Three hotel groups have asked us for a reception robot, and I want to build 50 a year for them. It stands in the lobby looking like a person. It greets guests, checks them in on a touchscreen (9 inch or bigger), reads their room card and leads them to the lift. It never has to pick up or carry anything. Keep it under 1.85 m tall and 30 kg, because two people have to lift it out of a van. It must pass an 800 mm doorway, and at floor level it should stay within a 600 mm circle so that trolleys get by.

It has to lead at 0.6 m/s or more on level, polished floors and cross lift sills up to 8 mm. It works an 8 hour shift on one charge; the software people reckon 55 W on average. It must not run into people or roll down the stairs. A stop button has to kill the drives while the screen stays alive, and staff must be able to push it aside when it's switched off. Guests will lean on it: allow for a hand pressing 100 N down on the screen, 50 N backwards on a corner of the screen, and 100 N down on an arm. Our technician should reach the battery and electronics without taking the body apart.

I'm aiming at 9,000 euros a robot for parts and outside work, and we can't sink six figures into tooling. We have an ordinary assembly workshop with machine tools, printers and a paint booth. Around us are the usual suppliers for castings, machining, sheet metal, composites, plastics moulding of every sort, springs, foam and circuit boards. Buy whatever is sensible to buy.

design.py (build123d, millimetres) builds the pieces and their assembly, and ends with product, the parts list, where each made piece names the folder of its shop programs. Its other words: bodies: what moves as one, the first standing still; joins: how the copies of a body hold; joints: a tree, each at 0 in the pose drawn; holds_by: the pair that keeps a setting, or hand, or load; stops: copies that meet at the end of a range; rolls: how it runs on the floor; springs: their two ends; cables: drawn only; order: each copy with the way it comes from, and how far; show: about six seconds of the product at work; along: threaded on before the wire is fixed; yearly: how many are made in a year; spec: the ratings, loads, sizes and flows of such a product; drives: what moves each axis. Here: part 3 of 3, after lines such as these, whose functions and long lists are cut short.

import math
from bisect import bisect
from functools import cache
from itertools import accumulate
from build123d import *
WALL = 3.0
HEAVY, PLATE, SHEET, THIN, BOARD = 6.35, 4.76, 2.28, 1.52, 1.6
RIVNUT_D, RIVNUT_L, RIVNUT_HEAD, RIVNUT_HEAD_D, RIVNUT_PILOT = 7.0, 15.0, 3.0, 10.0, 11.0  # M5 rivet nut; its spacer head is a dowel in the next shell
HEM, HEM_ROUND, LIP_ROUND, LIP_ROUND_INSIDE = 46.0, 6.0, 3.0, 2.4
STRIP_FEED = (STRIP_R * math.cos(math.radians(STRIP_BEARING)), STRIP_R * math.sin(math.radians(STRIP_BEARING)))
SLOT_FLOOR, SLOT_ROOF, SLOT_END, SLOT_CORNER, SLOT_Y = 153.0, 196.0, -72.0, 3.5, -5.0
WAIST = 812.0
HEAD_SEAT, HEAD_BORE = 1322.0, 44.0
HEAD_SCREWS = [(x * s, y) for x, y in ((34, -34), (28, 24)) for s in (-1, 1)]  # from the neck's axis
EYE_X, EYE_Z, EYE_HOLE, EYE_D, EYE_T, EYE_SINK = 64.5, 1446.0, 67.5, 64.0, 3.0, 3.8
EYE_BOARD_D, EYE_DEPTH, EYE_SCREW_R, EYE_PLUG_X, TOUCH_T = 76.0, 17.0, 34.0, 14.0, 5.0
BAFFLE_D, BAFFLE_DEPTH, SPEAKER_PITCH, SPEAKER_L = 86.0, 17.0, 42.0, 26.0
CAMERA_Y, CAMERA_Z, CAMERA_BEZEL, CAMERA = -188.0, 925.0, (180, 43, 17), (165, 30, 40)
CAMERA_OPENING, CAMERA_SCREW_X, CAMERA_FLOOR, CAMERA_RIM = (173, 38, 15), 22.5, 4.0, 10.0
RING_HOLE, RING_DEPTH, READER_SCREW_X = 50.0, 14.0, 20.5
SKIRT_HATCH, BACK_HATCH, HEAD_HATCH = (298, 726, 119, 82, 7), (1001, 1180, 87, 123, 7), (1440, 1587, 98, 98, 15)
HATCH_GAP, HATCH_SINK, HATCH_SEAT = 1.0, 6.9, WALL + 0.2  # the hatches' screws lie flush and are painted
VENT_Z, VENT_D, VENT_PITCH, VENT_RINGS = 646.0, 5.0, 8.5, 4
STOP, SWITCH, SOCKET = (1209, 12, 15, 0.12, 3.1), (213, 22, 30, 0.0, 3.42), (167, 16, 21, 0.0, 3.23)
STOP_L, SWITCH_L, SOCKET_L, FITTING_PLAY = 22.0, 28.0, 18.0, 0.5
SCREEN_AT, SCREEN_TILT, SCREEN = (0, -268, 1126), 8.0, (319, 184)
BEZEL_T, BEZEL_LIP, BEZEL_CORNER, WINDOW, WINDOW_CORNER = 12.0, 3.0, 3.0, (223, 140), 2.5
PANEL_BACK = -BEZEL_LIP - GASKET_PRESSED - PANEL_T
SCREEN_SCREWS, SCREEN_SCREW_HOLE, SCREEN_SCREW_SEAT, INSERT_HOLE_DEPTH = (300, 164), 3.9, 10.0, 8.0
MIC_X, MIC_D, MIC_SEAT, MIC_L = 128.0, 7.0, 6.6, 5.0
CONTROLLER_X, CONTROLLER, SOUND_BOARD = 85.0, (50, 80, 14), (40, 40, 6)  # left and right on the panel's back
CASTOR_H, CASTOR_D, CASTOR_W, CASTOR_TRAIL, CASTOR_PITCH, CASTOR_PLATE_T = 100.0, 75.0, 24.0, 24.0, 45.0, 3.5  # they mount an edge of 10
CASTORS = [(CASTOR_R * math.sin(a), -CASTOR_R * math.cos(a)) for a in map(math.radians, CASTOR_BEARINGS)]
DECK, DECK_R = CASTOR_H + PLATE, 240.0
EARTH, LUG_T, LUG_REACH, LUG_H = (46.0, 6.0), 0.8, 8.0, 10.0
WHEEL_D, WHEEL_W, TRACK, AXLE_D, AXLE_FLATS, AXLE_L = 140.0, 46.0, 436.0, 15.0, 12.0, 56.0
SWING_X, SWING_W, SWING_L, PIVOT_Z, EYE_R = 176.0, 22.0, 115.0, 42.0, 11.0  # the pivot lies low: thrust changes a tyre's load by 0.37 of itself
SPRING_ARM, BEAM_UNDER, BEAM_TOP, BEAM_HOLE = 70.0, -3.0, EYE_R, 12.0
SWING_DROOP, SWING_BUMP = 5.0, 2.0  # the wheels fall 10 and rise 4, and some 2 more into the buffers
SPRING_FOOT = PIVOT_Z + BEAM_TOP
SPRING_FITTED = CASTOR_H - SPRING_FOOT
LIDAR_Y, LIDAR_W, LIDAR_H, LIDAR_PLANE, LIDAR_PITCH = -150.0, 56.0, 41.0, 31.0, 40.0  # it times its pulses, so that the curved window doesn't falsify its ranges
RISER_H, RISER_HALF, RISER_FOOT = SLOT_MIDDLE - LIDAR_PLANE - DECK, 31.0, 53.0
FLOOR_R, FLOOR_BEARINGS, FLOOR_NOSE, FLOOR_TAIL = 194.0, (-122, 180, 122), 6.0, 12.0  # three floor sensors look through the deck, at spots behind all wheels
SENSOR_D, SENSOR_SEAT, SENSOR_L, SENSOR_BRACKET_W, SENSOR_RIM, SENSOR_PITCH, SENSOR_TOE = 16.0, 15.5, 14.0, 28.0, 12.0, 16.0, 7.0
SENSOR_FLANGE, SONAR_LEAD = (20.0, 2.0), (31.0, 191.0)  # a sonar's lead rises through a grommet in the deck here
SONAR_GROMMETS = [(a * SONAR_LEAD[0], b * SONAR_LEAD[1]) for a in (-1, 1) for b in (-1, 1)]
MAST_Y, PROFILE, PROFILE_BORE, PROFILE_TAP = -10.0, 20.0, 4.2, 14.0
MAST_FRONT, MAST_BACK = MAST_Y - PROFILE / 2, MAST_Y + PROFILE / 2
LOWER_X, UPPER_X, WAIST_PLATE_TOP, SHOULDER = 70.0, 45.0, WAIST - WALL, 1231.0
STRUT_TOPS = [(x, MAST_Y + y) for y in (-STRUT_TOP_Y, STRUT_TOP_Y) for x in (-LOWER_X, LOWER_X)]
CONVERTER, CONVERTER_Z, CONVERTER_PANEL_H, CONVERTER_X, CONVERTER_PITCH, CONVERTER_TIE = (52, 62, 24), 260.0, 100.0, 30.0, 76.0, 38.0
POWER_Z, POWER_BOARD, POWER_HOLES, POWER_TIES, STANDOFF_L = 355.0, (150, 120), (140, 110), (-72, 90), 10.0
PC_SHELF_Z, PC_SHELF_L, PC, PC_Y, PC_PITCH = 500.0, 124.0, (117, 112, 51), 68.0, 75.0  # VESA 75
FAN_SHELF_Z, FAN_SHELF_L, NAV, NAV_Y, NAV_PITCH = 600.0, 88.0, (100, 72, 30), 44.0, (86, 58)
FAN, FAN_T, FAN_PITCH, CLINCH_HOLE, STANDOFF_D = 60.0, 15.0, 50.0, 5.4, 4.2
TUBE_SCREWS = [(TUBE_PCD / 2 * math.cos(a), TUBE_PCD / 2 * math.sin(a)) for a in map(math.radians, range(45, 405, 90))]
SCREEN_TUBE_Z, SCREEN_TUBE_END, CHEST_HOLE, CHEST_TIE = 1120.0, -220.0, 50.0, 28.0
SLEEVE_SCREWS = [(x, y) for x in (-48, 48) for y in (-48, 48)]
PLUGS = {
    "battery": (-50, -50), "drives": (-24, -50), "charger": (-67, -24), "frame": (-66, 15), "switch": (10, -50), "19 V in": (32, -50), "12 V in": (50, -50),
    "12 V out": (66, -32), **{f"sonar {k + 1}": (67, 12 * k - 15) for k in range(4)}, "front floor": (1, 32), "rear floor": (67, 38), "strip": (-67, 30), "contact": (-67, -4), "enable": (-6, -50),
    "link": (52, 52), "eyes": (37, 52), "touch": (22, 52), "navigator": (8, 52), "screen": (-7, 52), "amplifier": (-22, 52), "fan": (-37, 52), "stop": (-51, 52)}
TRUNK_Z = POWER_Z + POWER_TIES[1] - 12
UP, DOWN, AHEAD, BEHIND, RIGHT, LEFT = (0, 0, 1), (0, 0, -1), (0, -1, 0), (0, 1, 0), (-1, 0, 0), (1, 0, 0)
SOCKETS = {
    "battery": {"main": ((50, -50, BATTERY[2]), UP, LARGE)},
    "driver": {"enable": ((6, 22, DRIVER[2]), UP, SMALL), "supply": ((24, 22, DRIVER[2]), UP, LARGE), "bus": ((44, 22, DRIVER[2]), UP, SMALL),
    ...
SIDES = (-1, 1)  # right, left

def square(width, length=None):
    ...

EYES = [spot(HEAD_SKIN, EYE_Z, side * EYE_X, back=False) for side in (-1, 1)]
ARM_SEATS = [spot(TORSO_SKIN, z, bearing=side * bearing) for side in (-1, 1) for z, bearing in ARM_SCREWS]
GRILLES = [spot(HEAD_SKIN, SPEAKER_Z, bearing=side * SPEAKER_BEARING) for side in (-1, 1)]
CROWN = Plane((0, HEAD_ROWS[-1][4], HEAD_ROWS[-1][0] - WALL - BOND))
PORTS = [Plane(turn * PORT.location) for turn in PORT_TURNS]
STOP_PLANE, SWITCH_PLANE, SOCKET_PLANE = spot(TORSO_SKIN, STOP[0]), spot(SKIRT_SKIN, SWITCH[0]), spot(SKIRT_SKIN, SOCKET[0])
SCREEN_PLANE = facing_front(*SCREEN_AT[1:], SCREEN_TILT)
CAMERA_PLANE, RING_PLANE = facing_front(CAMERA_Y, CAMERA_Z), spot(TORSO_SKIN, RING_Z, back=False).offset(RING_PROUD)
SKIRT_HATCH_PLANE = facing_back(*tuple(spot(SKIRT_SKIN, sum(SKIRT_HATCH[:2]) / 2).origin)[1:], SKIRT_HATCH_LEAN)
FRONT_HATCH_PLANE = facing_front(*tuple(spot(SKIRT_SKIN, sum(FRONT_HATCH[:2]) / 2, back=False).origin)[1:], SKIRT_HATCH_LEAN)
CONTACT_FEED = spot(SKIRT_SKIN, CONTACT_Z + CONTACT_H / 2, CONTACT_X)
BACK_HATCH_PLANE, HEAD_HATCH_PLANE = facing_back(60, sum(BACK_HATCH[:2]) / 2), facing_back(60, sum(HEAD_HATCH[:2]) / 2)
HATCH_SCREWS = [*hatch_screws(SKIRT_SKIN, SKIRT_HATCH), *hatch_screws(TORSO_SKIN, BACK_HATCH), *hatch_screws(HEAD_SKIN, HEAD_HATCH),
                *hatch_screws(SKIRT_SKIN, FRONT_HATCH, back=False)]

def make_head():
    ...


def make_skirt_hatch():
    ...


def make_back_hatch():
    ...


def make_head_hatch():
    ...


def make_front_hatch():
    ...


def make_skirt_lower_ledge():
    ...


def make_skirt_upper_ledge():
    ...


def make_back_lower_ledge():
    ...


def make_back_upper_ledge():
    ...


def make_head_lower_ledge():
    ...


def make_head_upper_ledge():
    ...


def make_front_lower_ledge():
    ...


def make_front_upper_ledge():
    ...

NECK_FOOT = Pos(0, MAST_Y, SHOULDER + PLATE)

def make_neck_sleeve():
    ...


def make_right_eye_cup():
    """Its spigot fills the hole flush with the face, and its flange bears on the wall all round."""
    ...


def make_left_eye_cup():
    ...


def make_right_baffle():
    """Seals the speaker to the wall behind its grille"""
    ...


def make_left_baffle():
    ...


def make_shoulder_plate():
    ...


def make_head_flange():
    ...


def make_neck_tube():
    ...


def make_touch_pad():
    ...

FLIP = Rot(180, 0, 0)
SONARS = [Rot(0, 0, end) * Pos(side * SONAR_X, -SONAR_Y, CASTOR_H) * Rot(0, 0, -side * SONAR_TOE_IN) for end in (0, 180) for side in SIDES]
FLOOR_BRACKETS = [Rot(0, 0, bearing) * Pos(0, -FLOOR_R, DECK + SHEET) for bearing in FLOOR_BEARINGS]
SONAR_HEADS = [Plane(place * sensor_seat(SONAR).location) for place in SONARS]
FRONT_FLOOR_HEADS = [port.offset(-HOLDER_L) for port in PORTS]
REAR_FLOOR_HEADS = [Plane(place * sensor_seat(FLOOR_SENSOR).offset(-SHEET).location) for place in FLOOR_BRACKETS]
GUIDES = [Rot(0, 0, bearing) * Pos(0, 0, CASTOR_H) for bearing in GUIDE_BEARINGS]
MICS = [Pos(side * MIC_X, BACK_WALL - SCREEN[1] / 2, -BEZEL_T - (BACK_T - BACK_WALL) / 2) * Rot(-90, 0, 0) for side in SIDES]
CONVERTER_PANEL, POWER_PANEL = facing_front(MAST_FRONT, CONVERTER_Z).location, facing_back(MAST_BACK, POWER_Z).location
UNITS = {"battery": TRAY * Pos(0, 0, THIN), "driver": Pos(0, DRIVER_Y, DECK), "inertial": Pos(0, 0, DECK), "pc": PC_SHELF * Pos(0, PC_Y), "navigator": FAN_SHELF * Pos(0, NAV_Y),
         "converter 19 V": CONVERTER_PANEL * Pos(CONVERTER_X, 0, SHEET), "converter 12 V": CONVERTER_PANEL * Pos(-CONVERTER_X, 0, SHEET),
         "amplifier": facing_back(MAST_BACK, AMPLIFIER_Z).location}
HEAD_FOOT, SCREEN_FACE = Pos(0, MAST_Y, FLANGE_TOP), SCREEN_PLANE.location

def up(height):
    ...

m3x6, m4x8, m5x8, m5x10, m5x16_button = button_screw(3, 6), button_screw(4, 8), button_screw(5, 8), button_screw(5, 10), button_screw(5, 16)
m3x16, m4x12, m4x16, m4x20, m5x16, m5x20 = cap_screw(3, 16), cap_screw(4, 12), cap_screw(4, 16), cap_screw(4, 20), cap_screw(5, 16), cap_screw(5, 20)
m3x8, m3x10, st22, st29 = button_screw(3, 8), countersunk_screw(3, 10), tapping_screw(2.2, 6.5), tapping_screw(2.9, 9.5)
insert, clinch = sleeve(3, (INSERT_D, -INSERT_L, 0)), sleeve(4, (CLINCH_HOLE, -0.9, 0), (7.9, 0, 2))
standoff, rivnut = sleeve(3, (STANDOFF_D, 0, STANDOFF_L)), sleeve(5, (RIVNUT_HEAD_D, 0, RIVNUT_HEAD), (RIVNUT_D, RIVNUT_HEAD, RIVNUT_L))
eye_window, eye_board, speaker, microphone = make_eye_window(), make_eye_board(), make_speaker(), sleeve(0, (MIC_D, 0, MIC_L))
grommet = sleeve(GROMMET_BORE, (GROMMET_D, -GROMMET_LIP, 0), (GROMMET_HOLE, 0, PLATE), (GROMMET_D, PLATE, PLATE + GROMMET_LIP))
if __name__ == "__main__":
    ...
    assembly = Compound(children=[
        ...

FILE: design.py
        *[SCREEN_FACE * Pos(x, y, -BEZEL_T) * FLIP * insert for x, y in square(*SCREEN_SCREWS)],  # Bezel insert
        *[SCREEN_FACE * Pos(x, y, -BEZEL_T - SCREEN_SCREW_SEAT) * FLIP * m3x16 for x, y in square(*SCREEN_SCREWS)],  # Bezel screw

        NECK_FOOT * up(-PLATE) * make_shoulder_plate(),  # Shoulder plate-1
        NECK_FOOT * make_neck_tube(),  # Neck tube-1
        *[end * Pos(x, y) * m4x12 for end in (NECK_FOOT * up(-PLATE) * FLIP, HEAD_FOOT) for x, y in TUBE_SCREWS],  # Neck tube screw, thread lock
        NECK_FOOT * make_neck_sleeve(),  # Neck sleeve-1
        *[NECK_FOOT * Pos(x, y, WALL) * m4x8 for x, y in SLEEVE_SCREWS],  # Sleeve screw, thread lock
        HEAD_FOOT * up(-PLATE) * make_head_flange(),  # Head flange-1
        *[place * grommet for place in (NECK_FOOT * up(-PLATE), HEAD_FOOT * up(-PLATE), *(Pos(x, y, CASTOR_H) for x, y in SONAR_GROMMETS))],  # Grommet
        Pos() * make_head(),  # Head-1
        *[HEAD_FOOT * Pos(x, y) * rivnut for x, y in HEAD_SCREWS],  # Head nut
        *[HEAD_FOOT * Pos(x, y, -PLATE) * FLIP * m5x16 for x, y in HEAD_SCREWS],  # Head screw, thread lock
        EYES[0] * make_right_eye_cup(),  # Right eye cup-1
        EYES[1] * make_left_eye_cup(),  # Left eye cup-1
        *[eye * up(-EYE_SINK - EYE_T) * eye_window for eye in EYES],  # Eye window
        *[eye * up(-EYE_DEPTH - BOARD) * eye_board for eye in EYES],  # Eye board
        *[eye * Pos(side * EYE_SCREW_R, 0, -EYE_DEPTH - BOARD) * FLIP * st22 for eye in EYES for side in SIDES],  # Eye screw
        GRILLES[0] * make_right_baffle(),  # Right baffle-1
        GRILLES[1] * make_left_baffle(),  # Left baffle-1
        *[grille * up(-BAFFLE_DEPTH) * FLIP * speaker for grille in GRILLES],  # Speaker
        *[grille * Pos(x, y, -BAFFLE_DEPTH - 2) * FLIP * st29 for grille in GRILLES for x, y in square(SPEAKER_PITCH)],  # Speaker screw
        CROWN * make_touch_pad(),  # Touch sensor-1

        Pos() * make_skirt_lower_ledge(),  # Skirt lower ledge-1
        Pos() * make_skirt_upper_ledge(),  # Skirt upper ledge-1
        Pos() * make_back_lower_ledge(),  # Back lower ledge-1
        Pos() * make_back_upper_ledge(),  # Back upper ledge-1
        Pos() * make_head_lower_ledge(),  # Head lower ledge-1
        Pos() * make_head_upper_ledge(),  # Head upper ledge-1
        Pos() * make_front_lower_ledge(),  # Front lower ledge-1
        Pos() * make_front_upper_ledge(),  # Front upper ledge-1
        *[plane * up(-HATCH_SEAT) * insert for plane in HATCH_SCREWS],  # Ledge insert
        SKIRT_HATCH_PLANE * make_skirt_hatch(),  # Skirt hatch-1
        Pos() * make_back_hatch(),  # Back hatch-1
        Pos() * make_head_hatch(),  # Head hatch-1
        Pos() * make_front_hatch(),  # Front hatch-1
        *[plane * up(-0.09) * m3x10 for plane in HATCH_SCREWS],  # Hatch screw
    ])


# ================================================================ product
def copies(name, last=1, first=1):
    return [f"{name}-{k}" for k in range(first, last + 1)]


def made(name, material, finish, **more):
    return {name: {"folder": name.lower().replace(" ", "_"), "material": material, "finish": finish, **more}}


def bought(what, *names, **more):
    return {name: {"bought": what, **more} for name in names}


def thread(d, pitch, top, bottom, male=False, places=((0, 0),)):
    return [{"male": male, "d": d, "pitch": pitch, "from": [x, y, top], "to": [x, y, bottom]} for x, y in places]


def put(names, way=(0, 0, 1), travel=30):
    return {"put": [names] if isinstance(names, str) else names, "from": list(way), "travel": travel}


def steer(names, *moves):
    return {"put": [names] if isinstance(names, str) else names, "path": [list(move) for move in moves]}


def group(name, *steps):
    return {"group": name, "steps": list(steps)}


def first(*names):
    return {"put": list(names)}


def through_hatch(name, plane, back, hatch_z):
    """A part on the head's inner wall comes in by the hatch."""
    inside = plane.origin - plane.z_dir * back
    return steer(name, -plane.z_dir * back, (-inside.X, 0, hatch_z - inside.Z), (0, 250 - inside.Y, 0))

def lead(d, finish, *corners, bodies=()):
    """A cable along straight runs, bent at its corners to a little over three diameters."""
    points = [Vector(p) for p in corners]
    ways = [(b - a).normalized() for a, b in zip(points, points[1:])]
    through = [(points[0], ways[0])]
    for corner, before, after in zip(points[1:], ways, ways[1:]):
        reach = max(3.2 * d * math.tan(math.radians(before.get_angle(after)) / 2), 1.5)
        through += [(corner - before * reach, before), (corner + after * reach, after)]
    through.append((points[-1], ways[-1]))
    on = [*bodies, *["frame"] * len(through)]
    return {"d": d, "finish": finish, "through": [[body, [round(v, 2) for v in p], [round(v, 4) for v in way]] for body, (p, way) in zip(on, through)]}


GOLD, BLACK, ALUMINIUM, NYLON = "#b98a45 paint", "black paint", "aluminium", "dark grey plastic"
AL, AL_SHEET, FREE_STEEL = "aluminium 6061-T6", "aluminium 5052-H32", "free-cutting steel 11SMnPb30"
HUB_MOTOR = "brushless hub motor 5.5 inch 24 V 100 W, 2 N m rated, 5 N m peak, with Hall sensors and 1024-line encoder"
CASTOR = "swivel castor 75 mm, polyurethane roller on ball bearings, double ball race, 50 kg"
SCREEN_OUT = SCREEN_PLANE.z_dir
SIDE_NAMES = ("right", "left")
CASTOR_NAMES = [f"{end} {side} castor" for end in ("front", "rear") for side in SIDE_NAMES]
LEDGES = [f"{shell} {edge} ledge" for shell in ("Skirt", "Back", "Head", "Front") for edge in ("lower", "upper")]
FLOOR_MOUNTS = [*copies("Floor sensor holder", len(PORTS)), *copies("Floor sensor bracket", len(FLOOR_BRACKETS))]
HEAD_HATCH_Z = sum(HEAD_HATCH[:2]) / 2
SCREEN_CORNER = list(SCREEN_PLANE.from_local_coords(square(*SCREEN_SCREWS)[-1]))


def fit_ledges(*which):
    steps = []
    for k in which:
        inward, back = 1 - 2 * (k % 2), math.copysign(1, HATCH_SCREWS[2 * k].z_dir.Y)
        steps += [group(LEDGES[k], first(f"{LEDGES[k]}-1"), *(put(f"Ledge insert-{j + 1}", HATCH_SCREWS[j].z_dir, 10) for j in (2 * k, 2 * k + 1))),
                  steer(f"@{LEDGES[k]}", (0, -30 * back, 0), (0, 0, 45 * inward), (0, 180 * back, 0))]
    return steps


def fit_panel_part(name, nut, plane):
    return [put(f"{name}-1", plane.z_dir, 40), put(f"{nut}-1", -plane.z_dir, 30)]


def close_hatch(name, plane, k):
    return [put(f"{name}-1", plane.z_dir, 60), *(put(f"Hatch screw-{j + 1}", HATCH_SCREWS[j].z_dir, 15) for j in range(4 * k, 4 * k + 4))]


def fit_suspension(k):
    """The pin's head lies inboard, so that the pin draws out away from the hem."""
    n, side = k + 1, SIDES[k]
    return [
        put(f"Pivot fork-{n}", DOWN), put(copies("Fork screw, thread lock", 4 * n, 4 * n - 3), UP, 20),
        put(f"Spring post-{n}", DOWN), put(f"Post screw, thread lock-{n}", UP, 20), put(f"Bump buffer-{n}", DOWN, 50), put(f"Wheel spring-{n}", DOWN, 60),
        group(f"swing arm {n}", first(f"Swing arm-{n}"), put(f"Pivot bush-{2 * n - 1}", (1, 0, 0), 15), put(f"Pivot bush-{2 * n}", (-1, 0, 0), 15)),
        put(f"@swing arm {n}", DOWN, 60), put(f"Pivot pin-{n}", (-side, 0, 0), 50), put(f"Pin clip-{n}", DOWN, 20),
        put(f"Droop buffer-{n}", DOWN, 15), put(f"Buffer washer-{n}", DOWN, 10), put(f"Buffer screw, thread lock-{n}", DOWN, 15),
        put([f"Hub motor stator-{n}", f"Hub motor rotor-{n}", f"Drive tyre-{n}"], UP, 100),
        put(f"Axle cap-{n}", UP, 20), put(copies("Axle screw, thread lock", 2 * n, 2 * n - 1), UP, 20)]


def fit_sonar(k):
    n = k + 1
    return [group(f"sonar {n}", first(f"Sonar bracket-{n}"), put(f"Ultrasonic sensor-{n}", SONAR_HEADS[k].z_dir, 25)), put(f"@sonar {n}", DOWN)]


def fit_floor_sensor(k):
    """It is pushed into its mount from behind. A front one goes into the skirt by the hem."""
    name, head = f"floor sensor {k + 1}", [*FRONT_FLOOR_HEADS, *REAR_FLOOR_HEADS][k]
    way = steer(f"@{name}", -head.z_dir * 30, (-head.origin.X, -head.origin.Y, 0), (0, 0, -250)) if k < len(PORTS) else put(f"@{name}")
    return [group(name, first(FLOOR_MOUNTS[k]), put(f"Floor sensor-{k + 1}", -head.z_dir, 15)), way]


def fit_guide(k):
    n = k + 1
    return [group(f"guide {n}", first(f"Hem bracket-{n}"), put(f"Hem pad-{n}", Plane(GUIDES[k]).x_dir, 10)), put(f"@guide {n}", DOWN)]


def fit_arm(k):
    """The heads of the arm's nuts find their holes; the driver comes in by the neck."""
    name, seats = f"{SIDE_NAMES[k].title()} arm", list(enumerate(ARM_SEATS, 1))[3 * k:3 * k + 3]
    return [group(name, first(f"{name}-1"), *(put(f"Arm nut-{n}", -seat.z_dir, 20) for n, seat in seats)),
            put(f"@{name}", sum((seat.z_dir for _, seat in seats), Vector()).normalized(), 60),
            *(put(f"{part}-{n}", -seat.z_dir, 380) for n, seat in seats for part in ("Arm washer", "Arm screw, thread lock"))]


def fit_eye(k):
    n, out = k + 1, EYES[k].z_dir
    return [group(f"eye {n}", first(f"{SIDE_NAMES[k].title()} eye cup-1"), put(f"Eye window-{n}", out, 10), put(f"Eye board-{n}", -out, 10), put(copies("Eye screw", 2 * n, 2 * n - 1), -out, 10)),
            through_hatch(f"@eye {n}", EYES[k], 70, HEAD_HATCH_Z)]


def fit_speaker(k):
    n, out = k + 1, GRILLES[k].z_dir
    return [group(f"speaker {n}", first(f"{SIDE_NAMES[k].title()} baffle-1"), put(f"Speaker-{n}", -out), put(copies("Speaker screw", 4 * n, 4 * n - 3), -out, 12)),
            through_hatch(f"@speaker {n}", GRILLES[k], 50, HEAD_HATCH_Z)]


def twin(d, *corners):
    """A red and a black wire side by side."""
    return [lead(d, finish, *(Vector(corner) + Vector(1, 1, 1) * side * 0.36 * d for corner in corners)) for side, finish in zip(SIDES, (RED, JACKET))]


def plug(name, stand=0.0):
    """A plug of the power board, or the point that stands so far off it."""
    return (POWER_PANEL * Pos(*PLUGS[name], STANDOFF_L + BOARD + stand)).position


def socket(unit, name, stand=0.0):
    place, way, _ = SOCKETS[unit.split()[0]][name]
    return (UNITS[unit] * Pos(Vector(place) + Vector(way) * stand)).position


def at(point, x=None, y=None, z=None):
    """The point, moved to that x, y or z."""
    return Vector(*(old if new is None else new for old, new in zip(point, (x, y, z))))


def dropped(name, stand, z):
    """From a plug, out and then straight down or up to z."""
    return [plug(name), plug(name, stand), at(plug(name, stand), z=z)]


def trunk(name, lane):
    """From a plug of the board's top row, through the panel's slot and into a lane between the uprights."""
    return [*dropped(name, 20, TRUNK_Z), at(plug(name), y=lane, z=TRUNK_Z), at(plug(name), y=lane, z=PC_SHELF_Z)]


def round_mast(unit, name, x, lane, z):
    """From a computer's side, out past its plug and round the front of the upright into a lane, and along it to z."""
    start, out = socket(unit, name), socket(unit, name, PLUG_ROOM)
    across = lane if lane == FRONT else MAST_FRONT - 8
    back = [] if lane == FRONT else [(x, lane, start.Z + math.copysign(30, z - start.Z))]
    return [start, out, at(out, y=across), at(start, x, across), *back, (x, lane, z)]


def into(unit, name, stand):
    return [socket(unit, name, stand), socket(unit, name)]


def behind(plane, *depths, x=0.0):
    return [plane.from_local_coords((x, 0, -depth)) for depth in depths]


def neck_run(x, y):
    return [(x, MAST_Y + y, SHOULDER - 20), (x, MAST_Y + y, HEAD_SEAT + 60)]


def in_screen(*points):
    return [SCREEN_PLANE.from_local_coords(point) for point in points]


def screen_run(x, depth, y):
    """Up behind the chest plate, through the screen's tube and across to a socket of its controller."""
    turn = SCREEN_PLANE.to_local_coords(Vector(0, SCREEN_AT[1] + depth, SCREEN_TUBE_Z))
    return [(x, MAST_BACK + 4, UNDER_CHEST), (x, MAST_BACK + 4, SCREEN_TUBE_Z), *in_screen((x, turn.Y, turn.Z), *[(x + 12, y, turn.Z)] * bool(y), (CONTROLLER_X - CONTROLLER[0] / 2, y or turn.Y, turn.Z))]


def down_lane(name, lane, level, way=0.0):
    """From a plug at the board's edge, or a way of it, out and down beside the mast."""
    start, bend = (plug(name, stand) + Vector(0, 0, way) for stand in (0, 18))
    return [start, bend, *(at(bend, -96 - 5 * lane, z=z) for z in (None, level))]


def sonar_lead(k):
    """Across the deck, through it, and down behind the bracket, out of the castors' swing."""
    head = SONAR_HEADS[k]
    side, end = math.copysign(1, head.origin.X), math.copysign(1, head.origin.Y)
    hole, back = Vector(side * SONAR_LEAD[0], end * SONAR_LEAD[1]), behind(head, SENSOR_L + 13, SENSOR_L)
    level = OVER_DRIVER + 4 * k if end < 0 else OVER_BATTERY + 4 * k
    start = down_lane(f"sonar {k + 1}", k, level)
    way = [at(start[-1], y=-40), (side * 66, -115, level), (side * 66, -160, DECK + 16), at(hole, z=DECK + 16)] if end < 0 else [(-60, 85, level), at(hole, z=level)]
    return lead(3, GREY, *start, *way, at(hole, z=CASTOR_H - 16), at(back[0], z=CASTOR_H - 16), *back)


def front_floor_lead(k):
    """Round the mast, and forward over the lidar's plane."""
    head = FRONT_FLOOR_HEADS[k]
    side, outer = math.copysign(1, head.origin.X), k in (0, 3)
    start, bend = (plug("front floor", stand) + Vector((k - 1.5) * FLOOR_WAYS, 0, 0) for stand in (0, 36 - 4 * outer))
    corner = at(bend, side * (84 + 4 * outer))
    return lead(3, GREY, start, bend, corner, at(corner, z=OVER_SLOT), at(corner, y=-70, z=OVER_SLOT), *behind(head, FLOOR_TAIL + 20, FLOOR_TAIL))


def rear_floor_lead(k):
    """Beside the battery to the right and the middle sensor, and over it to the left one."""
    way = [[], [(-140, 110, OVER_DRIVER), (-60, 215, OVER_DRIVER)], [(-60, 64, UNDER_PANEL + 12), (140, 64, UNDER_PANEL + 12)]][k]
    start = down_lane("rear floor", 6 - k, way[0][2] if way else UNDER_PANEL, (1 - k) * FLOOR_WAYS)
    return lead(3, GREY, *start, *way, *behind(REAR_FLOOR_HEADS[k], FLOOR_TAIL + 13, FLOOR_TAIL))


def motor_lead(name, side):
    end = Vector(side * (TRACK / 2 - AXLE_L), 0, WHEEL_D / 2)
    turn = end - Vector(side * 22, 0, 0)
    return lead(6, JACKET, end, turn, at(turn, z=socket("driver", name).Z + 4), *into("driver", name, 44), bodies=["swing axle"] * 2)


def microphone_leads(side):
    start, end = MICS[side > 0].position + Vector(0, MIC_L, 0), Vector(8 * side - CONTROLLER_X, -SOUND_BOARD[1] / 2, PANEL_BACK - 4)
    return twin(1, *in_screen(start, at(start, y=-68), at(end, y=-68), end))


RED, JACKET, GREY, BLUE, GREEN = "red rubber", "black rubber", "grey rubber", "blue rubber", "green rubber"
NEAR, FAR, FRONT, PLUG_ROOM = MAST_Y + 4, MAST_Y - 4, MAST_Y - 28, 58.0  # lanes of the trunk; where a lead turns beyond its plug
UNDER_PANEL, OVER_SHELF, BELOW_WAIST, ABOVE_WAIST, UNDER_CHEST, OVER_CHEST = DECK + 94, 680.0, WAIST - 40, WAIST + 40, 1050.0, 1160.0  # heights at which leads turn
OVER_DRIVER, UNDER_TRUNK, OVER_BATTERY, OVER_SLOT, FLOOR_WAYS = DECK + 38, DECK + 70, DECK + 114, SLOT_ROOF + 34, 6.0  # each floor sensor has three ways of its plug
EYE_BACK, LIDAR_SOCKET = EYE_DEPTH + BOARD, Vector(0, LIDAR_Y + LIDAR_W / 2, DECK + RISER_H + 10)
FAN_TOP, STRIP_END, LUG_FOOT = Vector(18, FAN_SHELF_L + FAN_T / 2, VENT_Z + FAN / 2), Vector(*STRIP_FEED, HEM), Vector(EARTH[0] + LUG_REACH, EARTH[1], DECK + LUG_T)

CABLES = [
    lead(6, RED, plug("battery"), at(socket("battery", "main"), z=plug("battery").Z), socket("battery", "main")),
    lead(6, RED, *dropped("drives", 34, UNDER_PANEL), at(socket("driver", "supply"), z=UNDER_PANEL), socket("driver", "supply")),
    lead(4, GREY, *dropped("enable", 24, UNDER_PANEL - 10), at(socket("driver", "enable"), z=UNDER_PANEL - 10), socket("driver", "enable")),
    *(motor_lead(name, side) for name, side in zip(SIDE_NAMES, SIDES)),
    lead(4, RED, plug("charger"), plug("charger", 60), *behind(SOCKET_PLANE, 60, SOCKET_L)),
    lead(4, RED, plug("switch"), plug("switch", 60), *behind(SWITCH_PLANE, 70, SWITCH_L)),
    *twin(1.6, *trunk("stop", FAR), (50, FAR, OVER_SHELF), (26, FAR, BELOW_WAIST), (26, FAR, WAIST + 20), (26, 55, WAIST + 20), (0, 55, 1110), *behind(STOP_PLANE, 50, STOP_L)),
    lead(4, RED, *dropped("19 V in", 24, UNDER_PANEL), at(socket("converter 19 V", "in", 30), x=plug("19 V in").X), *into("converter 19 V", "in", 30)),
    lead(4, RED, *dropped("12 V in", 24, UNDER_PANEL), *into("converter 12 V", "in", 30)),
    lead(4, RED, socket("converter 19 V", "out"), at(socket("converter 19 V", "out"), z=socket("pc", "supply").Z),
         at(socket("pc", "supply", PLUG_ROOM), y=socket("converter 19 V", "out").Y), *into("pc", "supply", PLUG_ROOM)),
    lead(4, RED, socket("converter 12 V", "out"), *(at(socket("converter 12 V", "out"), x, z=plug("12 V out").Z) for x in (None, -138)),
         at(plug("12 V out", 28), x=-138), plug("12 V out", 28), plug("12 V out")),
    *(sonar_lead(k) for k in range(len(SONARS))),
    *(front_floor_lead(k) for k in range(len(PORTS))),
    *(rear_floor_lead(k) for k in range(len(FLOOR_BRACKETS))),
    *twin(1.6, plug("strip"), plug("strip", 18), *(at(plug("strip", 18), 100, z=z) for z in (None, UNDER_PANEL)), (100, 190, UNDER_PANEL), at(STRIP_END, z=HEM + 20), STRIP_END),
    *twin(1.6, plug("contact"), plug("contact", 26), *(at(plug("contact", 26), 95, z=z) for z in (None, UNDER_PANEL)), (95, 200, UNDER_PANEL), *behind(CONTACT_FEED, 10, 0)),
    lead(2.5, GREEN, plug("frame"), plug("frame", 18), *(at(plug("frame", 18), 90, z=z) for z in (None, CONVERTER_Z + 20)), at(LUG_FOOT, z=UNDER_PANEL + 20), LUG_FOOT),
    *twin(2, *trunk("navigator", NEAR)[:-1], *round_mast("navigator", "supply", plug("navigator").X, NEAR, PC_SHELF_Z)[::-1]),
    lead(4, GREY, *trunk("link", NEAR)[:-1], *round_mast("navigator", "link", plug("link").X, NEAR, PC_SHELF_Z)[::-1]),
    *twin(1.3, *trunk("fan", NEAR), at(plug("fan"), y=NEAR, z=OVER_SHELF), at(FAN_TOP, y=NEAR, z=FAN_TOP.Z + 20), at(FAN_TOP, z=FAN_TOP.Z + 20), FAN_TOP),
    lead(4, GREY, *round_mast("navigator", "bus", 30, NEAR, UNDER_TRUNK), at(socket("driver", "bus"), z=UNDER_TRUNK), socket("driver", "bus")),
    lead(4, JACKET, *round_mast("navigator", "lidar", -1, NEAR, UNDER_TRUNK), (-1, -60, UNDER_TRUNK), at(LIDAR_SOCKET, y=-85), LIDAR_SOCKET),
    lead(4, JACKET, *round_mast("navigator", "inertial", -16, NEAR, UNDER_TRUNK), *into("inertial", "usb", 26)),
    lead(4, JACKET, *round_mast("navigator", "camera", -20, FRONT, ABOVE_WAIST), (0, FRONT - 10, CAMERA_Z), *behind(CAMERA_PLANE, 85, 1 + CAMERA[2])),
    lead(5, BLUE, *into("navigator", "network", PLUG_ROOM)[::-1], *into("pc", "network", PLUG_ROOM - 8)),
    lead(4, JACKET, *round_mast("pc", "reader", -10, FRONT, ABOVE_WAIST), *behind(RING_PLANE, 60, RING_DEPTH + 5)),
    lead(6, JACKET, *round_mast("pc", "video", 20, FRONT, CAMERA_Z + 30), *screen_run(4, 19, 0)),
    lead(4, JACKET, *round_mast("pc", "screen", 10, FRONT, CAMERA_Z + 30), *screen_run(-3, 21, 20)),
    *twin(2, *trunk("screen", FAR), (7, FAR, ABOVE_WAIST), (-8, FAR, CAMERA_Z + 60), *screen_run(-8, 18, -18)),
    lead(3, JACKET, *in_screen(*((x, y, PANEL_BACK - 4) for x, y in ((-CONTROLLER_X, SOUND_BOARD[1] / 2), (-CONTROLLER_X, 66), (CONTROLLER_X, 66), (CONTROLLER_X, CONTROLLER[1] / 2))))),
    *(wire for side in SIDES for wire in microphone_leads(side)),
    *twin(2, *trunk("amplifier", FAR), at(socket("amplifier", "supply", 26), y=FAR), *into("amplifier", "supply", 26)),
    lead(4, GREY, *round_mast("pc", "audio", -28, NEAR, OVER_SHELF), (0, NEAR, BELOW_WAIST), *into("amplifier", "audio", 34)),
    *(wire for name, side, grille in zip(SIDE_NAMES, SIDES, GRILLES)
      for wire in twin(1.8, *into("amplifier", name, 190)[::-1], *neck_run(side * 3.3, 3.3), *behind(grille, 80, BAFFLE_DEPTH + SPEAKER_L))),
    lead(4, BLUE, *trunk("eyes", FAR), at(plug("eyes"), y=FAR, z=OVER_SHELF), (-24, FAR, BELOW_WAIST), (-24, FAR, OVER_CHEST), *neck_run(-3.3, -3.3), *behind(EYES[0], 55, EYE_BACK, x=-EYE_PLUG_X)),
    lead(4, BLUE, *behind(EYES[0], EYE_BACK, 45, x=EYE_PLUG_X), *behind(EYES[1], 45, EYE_BACK, x=-EYE_PLUG_X)),
    lead(4, GREY, *trunk("touch", FAR), (-18, FAR, BELOW_WAIST), (-18, FAR, OVER_CHEST), *neck_run(3.3, -3.3), *behind(CROWN, 60, TOUCH_T)),
]

# The body is built apart from the chassis, so that a straight driver reaches the waist from below.
# The panels keep the uprights from turning while their end screws are drawn tight.
LOWER_MAST = [
    first("Waist plate-1"), put(copies("Lower upright", 2), DOWN), put(copies("Slot nut", 12), DOWN, 520),
    group("converters", first("Converter panel-1"), put(copies("Converter nut", 4), BEHIND, 10), put(["Converter 19 V-1", "Converter 12 V-1"], AHEAD),
          put(copies("Converter screw", 4), AHEAD, 12)), put("@converters", AHEAD), put(copies("Slot screw, thread lock", 4), AHEAD, 12),
    group("power", first("Power panel-1"), put(copies("Board standoff", 4), AHEAD, 15), put("Power board-1", BEHIND), put(copies("Board screw", 4), BEHIND, 10)),
    put("@power", BEHIND), put(copies("Slot screw, thread lock", 8, 5), BEHIND, 12),
    group("computer", first("Computer shelf-1"), put("Mini PC-1"), put(copies("PC screw", 4), DOWN, 12)), put("@computer", BEHIND), put(copies("Slot screw, thread lock", 10, 9), BEHIND, 12),
    group("navigation", first("Fan shelf-1"), put(copies("Fan nut", 4), AHEAD, 10), put("Navigation computer-1", AHEAD, 90), put(copies("Navigation screw", 4), DOWN, 10),
          put("Fan-1", BEHIND), put(copies("Fan screw", 4), BEHIND, 25)), put("@navigation", BEHIND), put(copies("Slot screw, thread lock", 12, 11), BEHIND, 12),
    put(copies("Mast screw, thread lock", 4, 3), UP, 20),
    *(steer(f"Strut-{n}", (0, 0, -5), (math.copysign(100, x), 0, 0)) for n, (x, _) in enumerate(STRUT_TOPS, 1)), put(copies("Strut screw, thread lock", 4), UP, 20)]
SHELLS = [
    group("skirt", first("Skirt-1"), put("Lidar window-1", AHEAD, 150), put("Floor light strip-1", DOWN, 10), put("Contact strip-1", DOWN, 30), *fit_ledges(0, 1, 6, 7),
          *(step for k in range(len(PORTS)) for step in fit_floor_sensor(k)),
          *fit_panel_part("Power switch", "Switch nut", SWITCH_PLANE), *fit_panel_part("Charging socket", "Socket nut", SOCKET_PLANE)),
    put("@skirt", UP, 800),
    group("torso", first("Torso-1"), put(copies("Waist nut", 4), DOWN, 20), *fit_ledges(2, 3), put("Stop button-1", STOP_PLANE.z_dir, 40),
          steer("Stop nut-1", -STOP_PLANE.z_dir * 40, (0, 0, -90), (0, 120, 0)),
          group("camera", first("Camera bezel-1"), put("Depth camera-1", AHEAD, 45), put(copies("Camera screw", 2), BEHIND, 10)), put("@camera", AHEAD, 60),
          group("reader", first("Reader cover-1"), put("Card reader-1", -RING_PLANE.z_dir, 10), put(copies("Reader screw", 2), -RING_PLANE.z_dir, 10)),
          put("@reader", RING_PLANE.z_dir), *fit_arm(0), *fit_arm(1)),
    put("@torso", UP, 50), put(copies("Waist screw, thread lock", 4), DOWN, 780)]
UPPER_MAST = [
    group("upper mast", first("Shoulder plate-1"), put("Grommet-1", UP, 10), put("Neck tube-1"), put(copies("Neck tube screw, thread lock", 4), DOWN, 20),
          put(copies("Upper upright", 2), DOWN), put(copies("Slot nut", 18, 13), DOWN, 360), put("Chest plate-1", AHEAD), put(copies("Chest screw, thread lock", 4), AHEAD, 12),
          put(copies("Mast screw, thread lock", 8, 7), UP, 20), put("Neck sleeve-1", UP, 90), put(copies("Sleeve screw, thread lock", 4), UP, 12),
          put("Head flange-1", UP, 40), put("Grommet-2", UP, 10), put(copies("Neck tube screw, thread lock", 8, 5), UP, 20),
          group("head", first("Head-1"), put(copies("Head nut", 4), DOWN, 20), *fit_eye(0), *fit_eye(1), *fit_speaker(0), *fit_speaker(1),
                through_hatch("Touch sensor-1", CROWN, 60, HEAD_HATCH_Z), *fit_ledges(4, 5)),
          put("@head", UP, 50), put(copies("Head screw, thread lock", 4), DOWN, 120), put("Amplifier-1", BEHIND), put(copies("Slot screw, thread lock", 14, 13), BEHIND, 12)),
    put("@upper mast", UP, 500), put(copies("Mast screw, thread lock", 6, 5), DOWN, 780), {"put": copies("Cable tie", 2), "in_place": "tied"}]
SCREEN_UNIT = [
    group("screen foot", first("Screen tube-1"), put("Screen back-1", AHEAD), put("Clamp plate-1", AHEAD), put(copies("Clamp screw, thread lock", 4), AHEAD, 25),
          *(steer(name, SCREEN_PLANE.y_dir * 7, SCREEN_OUT * 20) for name in copies("Microphone", 2))),
    put("@screen foot", AHEAD, 200), put(copies("Screen tube screw, thread lock", 4), BEHIND, 20),
    group("screen", first("Screen bezel-1"), put(copies("Bezel insert", 4), -SCREEN_OUT, 10), put("Screen gasket-1", -SCREEN_OUT, 15), put("Touchscreen-1", -SCREEN_OUT, 15),
          put("Microphone interface-1", -SCREEN_OUT, 10)),
    put("@screen", AHEAD, 80), put(copies("Bezel screw", 4), -SCREEN_OUT, 20)]

product = {
    "name": "Hotel reception service robot",
    "yearly": 50,
    "pieces": {
        **made("Skirt", "PA6", GOLD), **made("Torso", "PA6", GOLD), **made("Head", "PA6", GOLD),
        **made("Right arm", "PA6", GOLD), **made("Left arm", "PA6", GOLD),
        **made("Skirt hatch", "ABS", GOLD), **made("Back hatch", "PA12", GOLD), **made("Head hatch", "PA12", GOLD), **made("Front hatch", "PA12", GOLD),
        **{name: piece for ledge_name in LEDGES for name, piece in made(ledge_name, "PA12", NYLON).items()},
        **made("Neck sleeve", "PA12", GOLD), **made("Camera bezel", "PA12", GOLD), **made("Reader cover", "PA12", GOLD),
        **made("Right eye cup", "PA12", GOLD), **made("Left eye cup", "PA12", GOLD), **made("Eye window", "acrylic", "#0a1fc8 plastic"), **made("Eye board", "FR4", "black plastic"),
        **made("Right baffle", "PA12", NYLON), **made("Left baffle", "PA12", NYLON), **made("Lidar window", "acrylic", "black plastic"),
        **made("Floor sensor holder", "PA12", NYLON),
        **made("Screen bezel", "ABS", GOLD), **made("Screen back", "PA12", GOLD), **made("Screen gasket", "foam", "black rubber"),
        **made("Base plate", AL, BLACK), **made("Swing arm", AL, ALUMINIUM), **made("Pivot fork", AL, ALUMINIUM), **made("Roll bar", AL, "black anodised aluminium"),
        **made("Axle cap", "mild steel S235", "zinc steel"), **made("Pivot pin", "stainless steel 303", "stainless steel"),
        **made("Spring post", FREE_STEEL, "zinc steel"), **made("Wheel spring", "spring steel", "blackened steel"),
        **made("Battery tray", AL_SHEET, BLACK), **made("Battery strap", AL_SHEET, BLACK), **made("Battery pad", "foam", "black rubber"),
        **made("Lidar riser", AL_SHEET, BLACK), **made("Sonar bracket", AL_SHEET, BLACK), **made("Floor sensor bracket", AL_SHEET, BLACK),
        **made("Hem bracket", AL_SHEET, BLACK), **made("Hem pad", "foam", "black rubber"), **made("Strut", AL, "black anodised aluminium"),
        **made("Lower upright", "aluminium 6063-T6", "black anodised aluminium"), **made("Upper upright", "aluminium 6063-T6", "black anodised aluminium"),
        **made("Converter panel", AL_SHEET, BLACK), **made("Power panel", AL_SHEET, ALUMINIUM), **made("Power board", "FR4", "green plastic"),
        **made("Computer shelf", AL_SHEET, ALUMINIUM), **made("Fan shelf", AL_SHEET, ALUMINIUM),
        **made("Waist plate", AL, ALUMINIUM), **made("Chest plate", AL, ALUMINIUM), **made("Shoulder plate", AL, ALUMINIUM), **made("Head flange", AL, ALUMINIUM),
        **made("Neck tube", AL, ALUMINIUM), **made("Screen tube", AL, GOLD), **made("Clamp plate", AL, ALUMINIUM),

        **bought(HUB_MOTOR, "Hub motor stator", material="steel", finish="steel", grams=950),
        **bought(HUB_MOTOR, "Hub motor rotor", material="aluminium", finish=BLACK, grams=750),
        **bought(HUB_MOTOR, "Drive tyre", material="rubber", finish="black rubber", grams=260),
        **bought(CASTOR, "Castor plate", "Castor fork", material="steel", finish="blackened steel", grams=110),
        **bought(CASTOR, "Castor roller", material="polyurethane", finish="black plastic", grams=100),
        **bought("flanged polymer bush 10 x 12 x 9", "Pivot bush", material="acetal", finish="dark grey plastic", grams=0.7),
        **bought("rubber buffer 15 x 8 x 8", "Droop buffer", "Bump buffer", material="rubber", finish="black rubber", grams=1),
        **bought("rubber grommet 16 x 19 for a 5 mm wall", "Grommet", material="rubber", finish="black rubber", grams=1),
        **bought("lithium-ion battery pack 25.9 V 20 Ah with protection board and thermistor", "Battery", finish="blue plastic", grams=3200),
        **bought("two-axis brushless motor driver 24 V 15 A, CAN, with logic supply, enable input and current-limited dynamic braking", "Motor driver", material="aluminium", finish=BLACK, grams=430),
        **bought("DC-DC converter 24 V to 19 V 5 A", "Converter 19 V", material="aluminium", finish=BLACK, grams=130),
        **bought("DC-DC converter 24 V to 12 V 8 A", "Converter 12 V", material="aluminium", finish=BLACK, grams=130),
        **bought("mini PC 19 V 20 W, 8 GB, 240 GB SSD, Wi-Fi and Bluetooth", "Mini PC", finish="dark grey plastic", grams=600, threads=thread(4, 0.7, 0, 8, places=square(PC_PITCH))),
        **bought("GPU navigation computer 12 V 10 W", "Navigation computer", material="aluminium", finish=BLACK, grams=240, threads=thread(3, 0.5, 0, 6, places=square(*NAV_PITCH))),
        **bought("inertial sensor, 9 axes, USB 5 V", "Inertial sensor", finish="black plastic", grams=20),
        **bought("360 degree time-of-flight lidar scanner 12 m, 5 V 1.2 W", "Lidar", finish="black plastic", grams=110, threads=thread(3, 0.5, 0, 6, places=square(LIDAR_PITCH))),
        **bought("ultrasonic sensor 5 V, 58 kHz, 2.5 m, fan beam 80 degrees wide and 35 high, closed head in a rubber collar", "Ultrasonic sensor", material="rubber", finish="black plastic", grams=10),
        **bought("laser time-of-flight distance sensor 5 V 0.25 W, 2 degree beam, 50 to 2500 mm on a 10% target, 250 Hz, switching output, in a rubber collar", "Floor sensor",
                 material="rubber", finish="black plastic", grams=6),
        **bought("3D depth camera 165 x 30 x 40, USB 5 V 2 W", "Depth camera", finish="black plastic", grams=300,
                 threads=thread(3, 0.5, -CAMERA[2], 5 - CAMERA[2], places=[(side * CAMERA_SCREW_X, 0) for side in SIDES])),
        **bought("NFC and RFID reader, USB 5 V", "Card reader", finish="green plastic", grams=8),
        **bought("10.1 inch LCD touchscreen 12 V 5 W with controller and USB hub", "Touchscreen", finish="#46586a plastic", grams=380),
        **bought("digital microphone 5 V in a rubber boot", "Microphone", material="rubber", finish="black rubber", grams=1),
        **bought("USB interface 5 V for two digital microphones, on a self-adhesive pad", "Microphone interface", finish="green plastic", grams=10),
        **bought("class D audio amplifier 12 V 2 x 20 W", "Amplifier", material="aluminium", finish=BLACK, grams=90),
        **bought("loudspeaker 2 inch 4 ohm 20 W", "Speaker", finish="black plastic", grams=100),
        **bought("capacitive touch sensor 5 V on a self-adhesive pad", "Touch sensor", finish="black plastic", grams=4),
        **bought("fan 60 x 15, 12 V 1 W", "Fan", finish="black plastic", grams=35),
        **bought("blue LED strip 5 mm that bends in its plane, 12 V 3 W, self-adhesive", "Floor light strip", finish="#1030ff plastic", grams=20, flexible=True),
        **bought("rubber contact strip 10 x 16 with end resistor, bends to a radius of 250, self-adhesive", "Contact strip", material="rubber", finish="black rubber", grams=200, flexible=True),
        **bought("latching stop button 12 mm, closed contact, 30 V 2 A", "Stop button", finish="#c0181e plastic", grams=8, threads=thread(STOP[1], 0.75, 0, -STOP_L, True)),
        **bought("latching power switch 22 mm, 30 V 10 A", "Power switch", finish="dark grey plastic", grams=30, threads=thread(SWITCH[1], 1, 0, -SWITCH_L, True)),
        **bought("charging socket GX16, 3 poles, 7 A", "Charging socket", finish="black plastic", grams=14, threads=thread(SOCKET[1], 1, 0, -SOCKET_L, True)),
        **bought("panel nut M12 x 0.75", "Stop nut", material="brass", finish="nickel", grams=2, threads=thread(STOP[1], 0.75, 0, -3)),
        **bought("panel nut M22 x 1", "Switch nut", material="brass", finish="nickel", grams=4, threads=thread(SWITCH[1], 1, 0, -3)),
        **bought("panel nut M16 x 1", "Socket nut", material="brass", finish="nickel", grams=3, threads=thread(SOCKET[1], 1, 0, -3)),
        **bought("slot nut M5 with spring ball, for a 6 mm slot", "Slot nut", material="steel", finish="zinc steel", grams=3, threads=thread(5, 0.8, -0.6, -5.2)),
        # A rivet nut is drawn without the bulge that setting gives it, and threaded all through
        **bought("knurled rivet nut M5 with spacer head 10 x 3", "Waist nut", "Arm nut", "Head nut", material="steel", finish="zinc steel", grams=3, threads=thread(5, 0.8, 0, RIVNUT_L)),
        **bought("large washer 4.3 x 12 x 1", "Buffer washer", material="steel", finish="zinc steel", grams=0.8),
        **bought("large washer 5.3 x 15 x 1.2", "Arm washer", material="steel", finish="zinc steel", grams=1.5),
        **bought("angled ring terminal M4 for 1.5 mm2", "Earth lug", material="brass", finish="nickel", grams=1),
        **bought("hook-and-loop cable tie 10 x 300", "Cable tie", material="nylon", finish="black plastic", grams=2, flexible=True),
        **bought("DIN6799 8", "Pin clip", flexible=True),
        **bought("ISO7380 M3x6", "Sensor screw, thread lock", "Inertial sensor screw", "Lidar screw", "Board screw", "Navigation screw"), **bought("ISO7380 M3x8", "Camera screw"),
        **bought("ISO7380 M4x8", "Castor screw, thread lock", "Strap screw, thread lock", "Driver screw, thread lock", "Riser screw, thread lock", "Converter screw", "PC screw",
                 "Sleeve screw, thread lock", "Bracket screw, thread lock", "Buffer screw, thread lock", "Earth screw"),
        **bought("ISO7380 M5x8", "Slot screw, thread lock"), **bought("ISO7380 M5x10", "Chest screw, thread lock"),
        **bought("ISO7380 M5x16", "Arm screw, thread lock"),
        **bought("ISO4762 M3x16", "Bezel screw"), **bought("ISO4762 M4x16", "Clamp screw, thread lock"), **bought("ISO4762 M4x20", "Fan screw"),
        **bought("ISO4762 M4x12", "Fork screw, thread lock", "Post screw, thread lock", "Screen tube screw, thread lock", "Neck tube screw, thread lock"),
        **bought("ISO4762 M5x16", "Axle screw, thread lock", "Mast screw, thread lock", "Strut screw, thread lock", "Head screw, thread lock"), **bought("ISO4762 M5x20", "Waist screw, thread lock", "Roll bar screw, thread lock"),
        **bought("ISO10642 M3x10", "Hatch screw", finish=GOLD),
        **bought("TAPPING 2.2x6.5", "Reader screw", "Eye screw"), **bought("TAPPING 2.9x9.5", "Speaker screw"),
        **bought("ISO7089 M4", "Earth washer"),
        **bought("INSERT M3x5.7", "Bezel insert", "Ledge insert"), **bought("CLINCH M4", "Converter nut", "Fan nut"), **bought("STANDOFF M3x10", "Board standoff"),
    },
    "bodies": {
        "frame": ["Base plate-1"],
        "swing axle": [*copies("Swing arm", 2), "Roll bar-1", *copies("Roll bar screw, thread lock", 4), *copies("Pivot bush", 4),
                       *copies("Hub motor stator", 2), *copies("Axle cap", 2), *copies("Axle screw, thread lock", 4)],
        **{f"{side} wheel": [f"Hub motor rotor-{n}", f"Drive tyre-{n}"] for n, side in enumerate(SIDE_NAMES, 1)},
        **{f"{name} fork": [f"Castor fork-{n}"] for n, name in enumerate(CASTOR_NAMES, 1)},
        **{f"{name} roller": [f"Castor roller-{n}"] for n, name in enumerate(CASTOR_NAMES, 1)},
    },
    "joins": [
        # Each arm is screwed on from inside, and bedded in adhesive that fills the crease.
        *([f"{name}-1", "Torso-1", "glue"] for name in ("Right arm", "Left arm", "Camera bezel", "Reader cover")),
        *([f"{name}-1", f"{shell}-1", "glue"] for name, shell in zip(LEDGES, ("Skirt", "Skirt", "Torso", "Torso", "Head", "Head", "Skirt", "Skirt"))),
        *([name, "Head-1", "glue"] for name in ("Right eye cup-1", "Left eye cup-1", "Right baffle-1", "Left baffle-1", "Touch sensor-1")),
        ["Eye window-1", "Right eye cup-1", "glue"], ["Eye window-2", "Left eye cup-1", "glue"], ["Lidar window-1", "Skirt-1", "glue"],
        *([f"Hem pad-{n}", f"Hem bracket-{n}", "glue"] for n in range(1, 5)), ["Microphone interface-1", "Touchscreen-1", "glue"],
        ["Floor light strip-1", "Skirt-1", "glue"], ["Contact strip-1", "Skirt-1", "glue"], ["Battery pad-1", "Battery strap-1", "glue"], ["Screen gasket-1", "Screen bezel-1", "glue"],
        *([f"Ledge insert-{k + 1}", f"{LEDGES[k // 2]}-1", "press"] for k in range(16)),
        *([name, "Screen bezel-1", "press"] for name in copies("Bezel insert", 4)),
        *([name, "Screen back-1", "press"] for name in copies("Microphone", 2)),
        # Clinch nuts, standoffs and bushes are sold with their knurl or oversize, and drawn at the hole's size
        *([name, "Converter panel-1", "press"] for name in copies("Converter nut", 4)),
        *([name, "Fan shelf-1", "press"] for name in copies("Fan nut", 4)),
        *([name, "Power panel-1", "press"] for name in copies("Board standoff", 4)),
        *([f"Grommet-{n}", f"{name}-1", "snap"] for n, name in enumerate(("Shoulder plate", "Head flange", *["Base plate"] * len(SONAR_GROMMETS)), 1)),
        ["Cable tie-1", "Computer shelf-1", "tie"], ["Cable tie-2", "Fan shelf-1", "tie"],
        *([name, shell, "crimp"] for shell, names in (("Torso-1", copies("Waist nut", 4)), ("Head-1", copies("Head nut", 4)),
                                                      ("Right arm-1", copies("Arm nut", 3)), ("Left arm-1", copies("Arm nut", 6, 4))) for name in names),
        *([f"Ultrasonic sensor-{n}", f"Sonar bracket-{n}", "press"] for n in range(1, 5)),
        *([f"Floor sensor-{n}", mount, "press"] for n, mount in enumerate(FLOOR_MOUNTS, 1)),
        *([name, "Skirt-1", "glue"] for name in FLOOR_MOUNTS[:len(PORTS)]),
        *([f"Pivot bush-{k + 1}", f"Swing arm-{k // 2 + 1}", "press"] for k in range(4)),
        *([f"{name}-{n}", f"Spring post-{n}", "press"] for name in ("Droop buffer", "Bump buffer") for n in (1, 2)),
    ],

    "joints": [
        # The floor presses the axle against its springs; it goes below 0 only over a dip, or when the robot is lifted.
        {"name": "suspension", "type": "hinge", "on": "frame", "moves": "swing axle", "at": [0, -SWING_L, PIVOT_Z], "axis": [1, 0, 0], "range": [-SWING_DROOP, SWING_BUMP], "holds_by": "load"},
        *({"name": f"{name} wheel", "type": "hinge", "on": "swing axle", "moves": f"{name} wheel", "at": [side * TRACK / 2, 0, WHEEL_D / 2], "axis": [1, 0, 0]}
          for name, side in zip(SIDE_NAMES, SIDES)),
        *({"name": f"{name} swivel", "type": "hinge", "on": "frame", "moves": f"{name} fork", "at": [x, y, CASTOR_H - 12], "axis": [0, 0, 1]} for name, (x, y) in zip(CASTOR_NAMES, CASTORS)),
        *({"name": f"{name} roller", "type": "hinge", "on": f"{name} fork", "moves": f"{name} roller", "at": [x, y + CASTOR_TRAIL, CASTOR_D / 2], "axis": [1, 0, 0]}
          for name, (x, y) in zip(CASTOR_NAMES, CASTORS)),
    ],
    "stops": [{"joint": "suspension", "at": angle, "between": [f"Swing arm-{n}", f"{buffer_name}-{n}"]}
              for n in (1, 2) for angle, buffer_name in ((-SWING_DROOP, "Droop buffer"), (SWING_BUMP, "Bump buffer"))],
    "springs": [{"copy": f"Wheel spring-{n}", "from": ["swing axle", [side * SWING_X, SPRING_ARM - SWING_L, SPRING_FOOT]],
                 "to": ["frame", [side * SWING_X, SPRING_ARM - SWING_L, SPRING_FOOT + SPRING_FITTED]]} for n, side in enumerate(SIDES, 1)],
    # Speed is the controller's limit of 0.7 m/s. It turns on the spot to go back, and reverses only to draw clear, at 0.2 m/s.
    # It gathers speed at 0.5 m/s2, and holds its place with 0.5 N m a wheel at most, so that a shove rolls it away.
    "drives": [{"joint": f"{name} wheel", "by": [f"Hub motor stator-{n}", f"Hub motor rotor-{n}"], "rated": 2, "peak": 5, "speed": 573, "brake": False}
               for n, name in enumerate(SIDE_NAMES, 1)],
    "rolls": {"along": list(AHEAD), "wheels": [*([f"{name} wheel", f"Drive tyre-{n}"] for n, name in enumerate(SIDE_NAMES, 1)),
                                               *([f"{name} roller", f"Castor roller-{n}"] for n, name in enumerate(CASTOR_NAMES, 1))]},
    # Rails, and the lead to each load. All but the 19 V pass over the power board.
    # 25.9 V, 15 A: battery, main fuse, relay, "drives" lead to the motor driver; one lead from there to each hub motor (phases, Hall sensors, encoder).
    #   The stop button and a transistor, which the board's controller drops when commands cease or the floor ends, lie in the relay's coil circuit; the computers stay on.
    #   A second transistor there hangs on the contact strip alone: a comparator on the board opens it when the strip is pressed or its lead breaks.
    #   The "enable" lead feeds the driver's logic, and lays its enable input across that coil: a second way to stop, should the contact stick.
    #   Disabled, the driver brakes on the windings with 1 N m a wheel, 1.1 m/s2, at which all castors stay down. With 40 ms for sensor and controller
    #   the robot stands in 0.27 m, and in reverse in 0.045. The floor sensors see a drop at least 0.32 m before any wheel meets it, and in reverse 0.08, at any angle.
    #   Switched off, it has no brake, so that staff can push it; it is for level floors.
    #   The driver's capacitors fill through 150 ohm before the relay closes. The controller reads their voltage, and doesn't start on a stuck contact.
    # 29.4 V, 4 A: charging socket, fuse and blocking diode to the battery. The charger's plug ties the third pole to ground, which keeps the drives off.
    # 25.9 V switched, 7.5 A: fuse and power switch to both converters, the 5 V module and, over a fuse of its own, the stop button and the driver's logic.
    # 19 V, 5 A: converter to the mini PC. It has a USB lead to the card reader, and an HDMI and a USB lead to the touchscreen, whose hub feeds the microphones' interface.
    # 12 V, 8 A: converter to the amplifier (two speakers) and, over a fuse each, to navigation computer, touchscreen, fan and floor light strip.
    #   The navigation computer's USB feeds lidar, depth camera and inertial sensor; CAN goes to the driver, Ethernet to the PC, a buffered serial link to the board.
    # 5 V, 2 A: module on the board to its controller, four ultrasonic and seven floor sensors, the touch sensor and both eye boards in a chain (0.8 A in full blue).
    #   A floor sensor's output is high while the floor lies within 60 of its taught range; a broken lead reads as a drop.
    # Ground is tied to the base plate at one screw, whose seat is masked from the powder.
    "cables": CABLES,
    # Service: swing arms with their wheels, castors and sonars come off from below; battery, power board, computers, rear floor sensors and fan through the skirt's rear hatch;
    # motor driver, converters, lidar and front floor sensors through the hatch in its front.
    # With the six screws under uprights and struts out, and its leads unplugged, the whole body lifts off the chassis.
    "order": [
        first("Base plate-1"), put(copies("Grommet", 6, 3), UP, 10),
        *(put([f"Castor plate-{n}", f"Castor fork-{n}", f"Castor roller-{n}"], DOWN) for n in range(1, 5)), put(copies("Castor screw, thread lock", 16), DOWN, 12),
        *(step for k in range(4) for step in fit_sonar(k)), put(copies("Sensor screw, thread lock", 8), DOWN, 10),
        *(step for k in range(len(PORTS), len(FLOOR_MOUNTS)) for step in fit_floor_sensor(k)), put(copies("Sensor screw, thread lock", 14, 9), UP, 10),
        put("Earth lug-1"), put("Earth washer-1"), put("Earth screw-1", UP, 12),
        *fit_suspension(0), *fit_suspension(1), put("Roll bar-1", DOWN), put(copies("Roll bar screw, thread lock", 4), DOWN, 25),
        *(step for k in range(4) for step in fit_guide(k)), put(copies("Bracket screw, thread lock", 8), DOWN, 12),
        put("Motor driver-1"), put(copies("Driver screw, thread lock", 4), UP, 12), put("Inertial sensor-1"), put(copies("Inertial sensor screw", 2), UP, 10),
        group("lidar", first("Lidar riser-1"), put("Lidar-1"), put(copies("Lidar screw", 4), DOWN, 10)), put("@lidar"), put(copies("Riser screw, thread lock", 4), UP, 12),
        put("Battery tray-1"), put("Battery-1"),
        group("strap", first("Battery strap-1"), put("Battery pad-1", DOWN, 80)), put("@strap", UP, 90), put(copies("Strap screw, thread lock", 4), UP, 12),
        group("body", *LOWER_MAST, *SHELLS, *UPPER_MAST, *SCREEN_UNIT), put("@body", UP, 160),
        put([*copies("Mast screw, thread lock", 2), *copies("Strut screw, thread lock", 8, 5)], DOWN, 20),
        *close_hatch("Skirt hatch", SKIRT_HATCH_PLANE, 0), *close_hatch("Back hatch", BACK_HATCH_PLANE, 1), *close_hatch("Head hatch", HEAD_HATCH_PLANE, 2),
        *close_hatch("Front hatch", FRONT_HATCH_PLANE, 3),
    ],
    "show": [{"light": True, "seconds": 0.7}, {"move": {"roll": 900}, "seconds": 2.8}, {"light": True, "seconds": 0.5},
             {"move": {f"{name} swivel": 180 for name in CASTOR_NAMES}, "seconds": 0.6}, {"move": {"roll": 700}, "seconds": 1.6}],
    "spec": {"size": [None, None, 1650], "grams": 25000, "volts": 25.9, "watts": 55, "run_hours": 8,
             "loads": [{"on": "Screen bezel-1", "newtons": 100, "way": list(DOWN)}, {"on": "Screen bezel-1", "newtons": 50, "way": list(BEHIND), "at": SCREEN_CORNER},
                       {"on": "Right arm-1", "newtons": 100, "way": list(DOWN)}]},
}
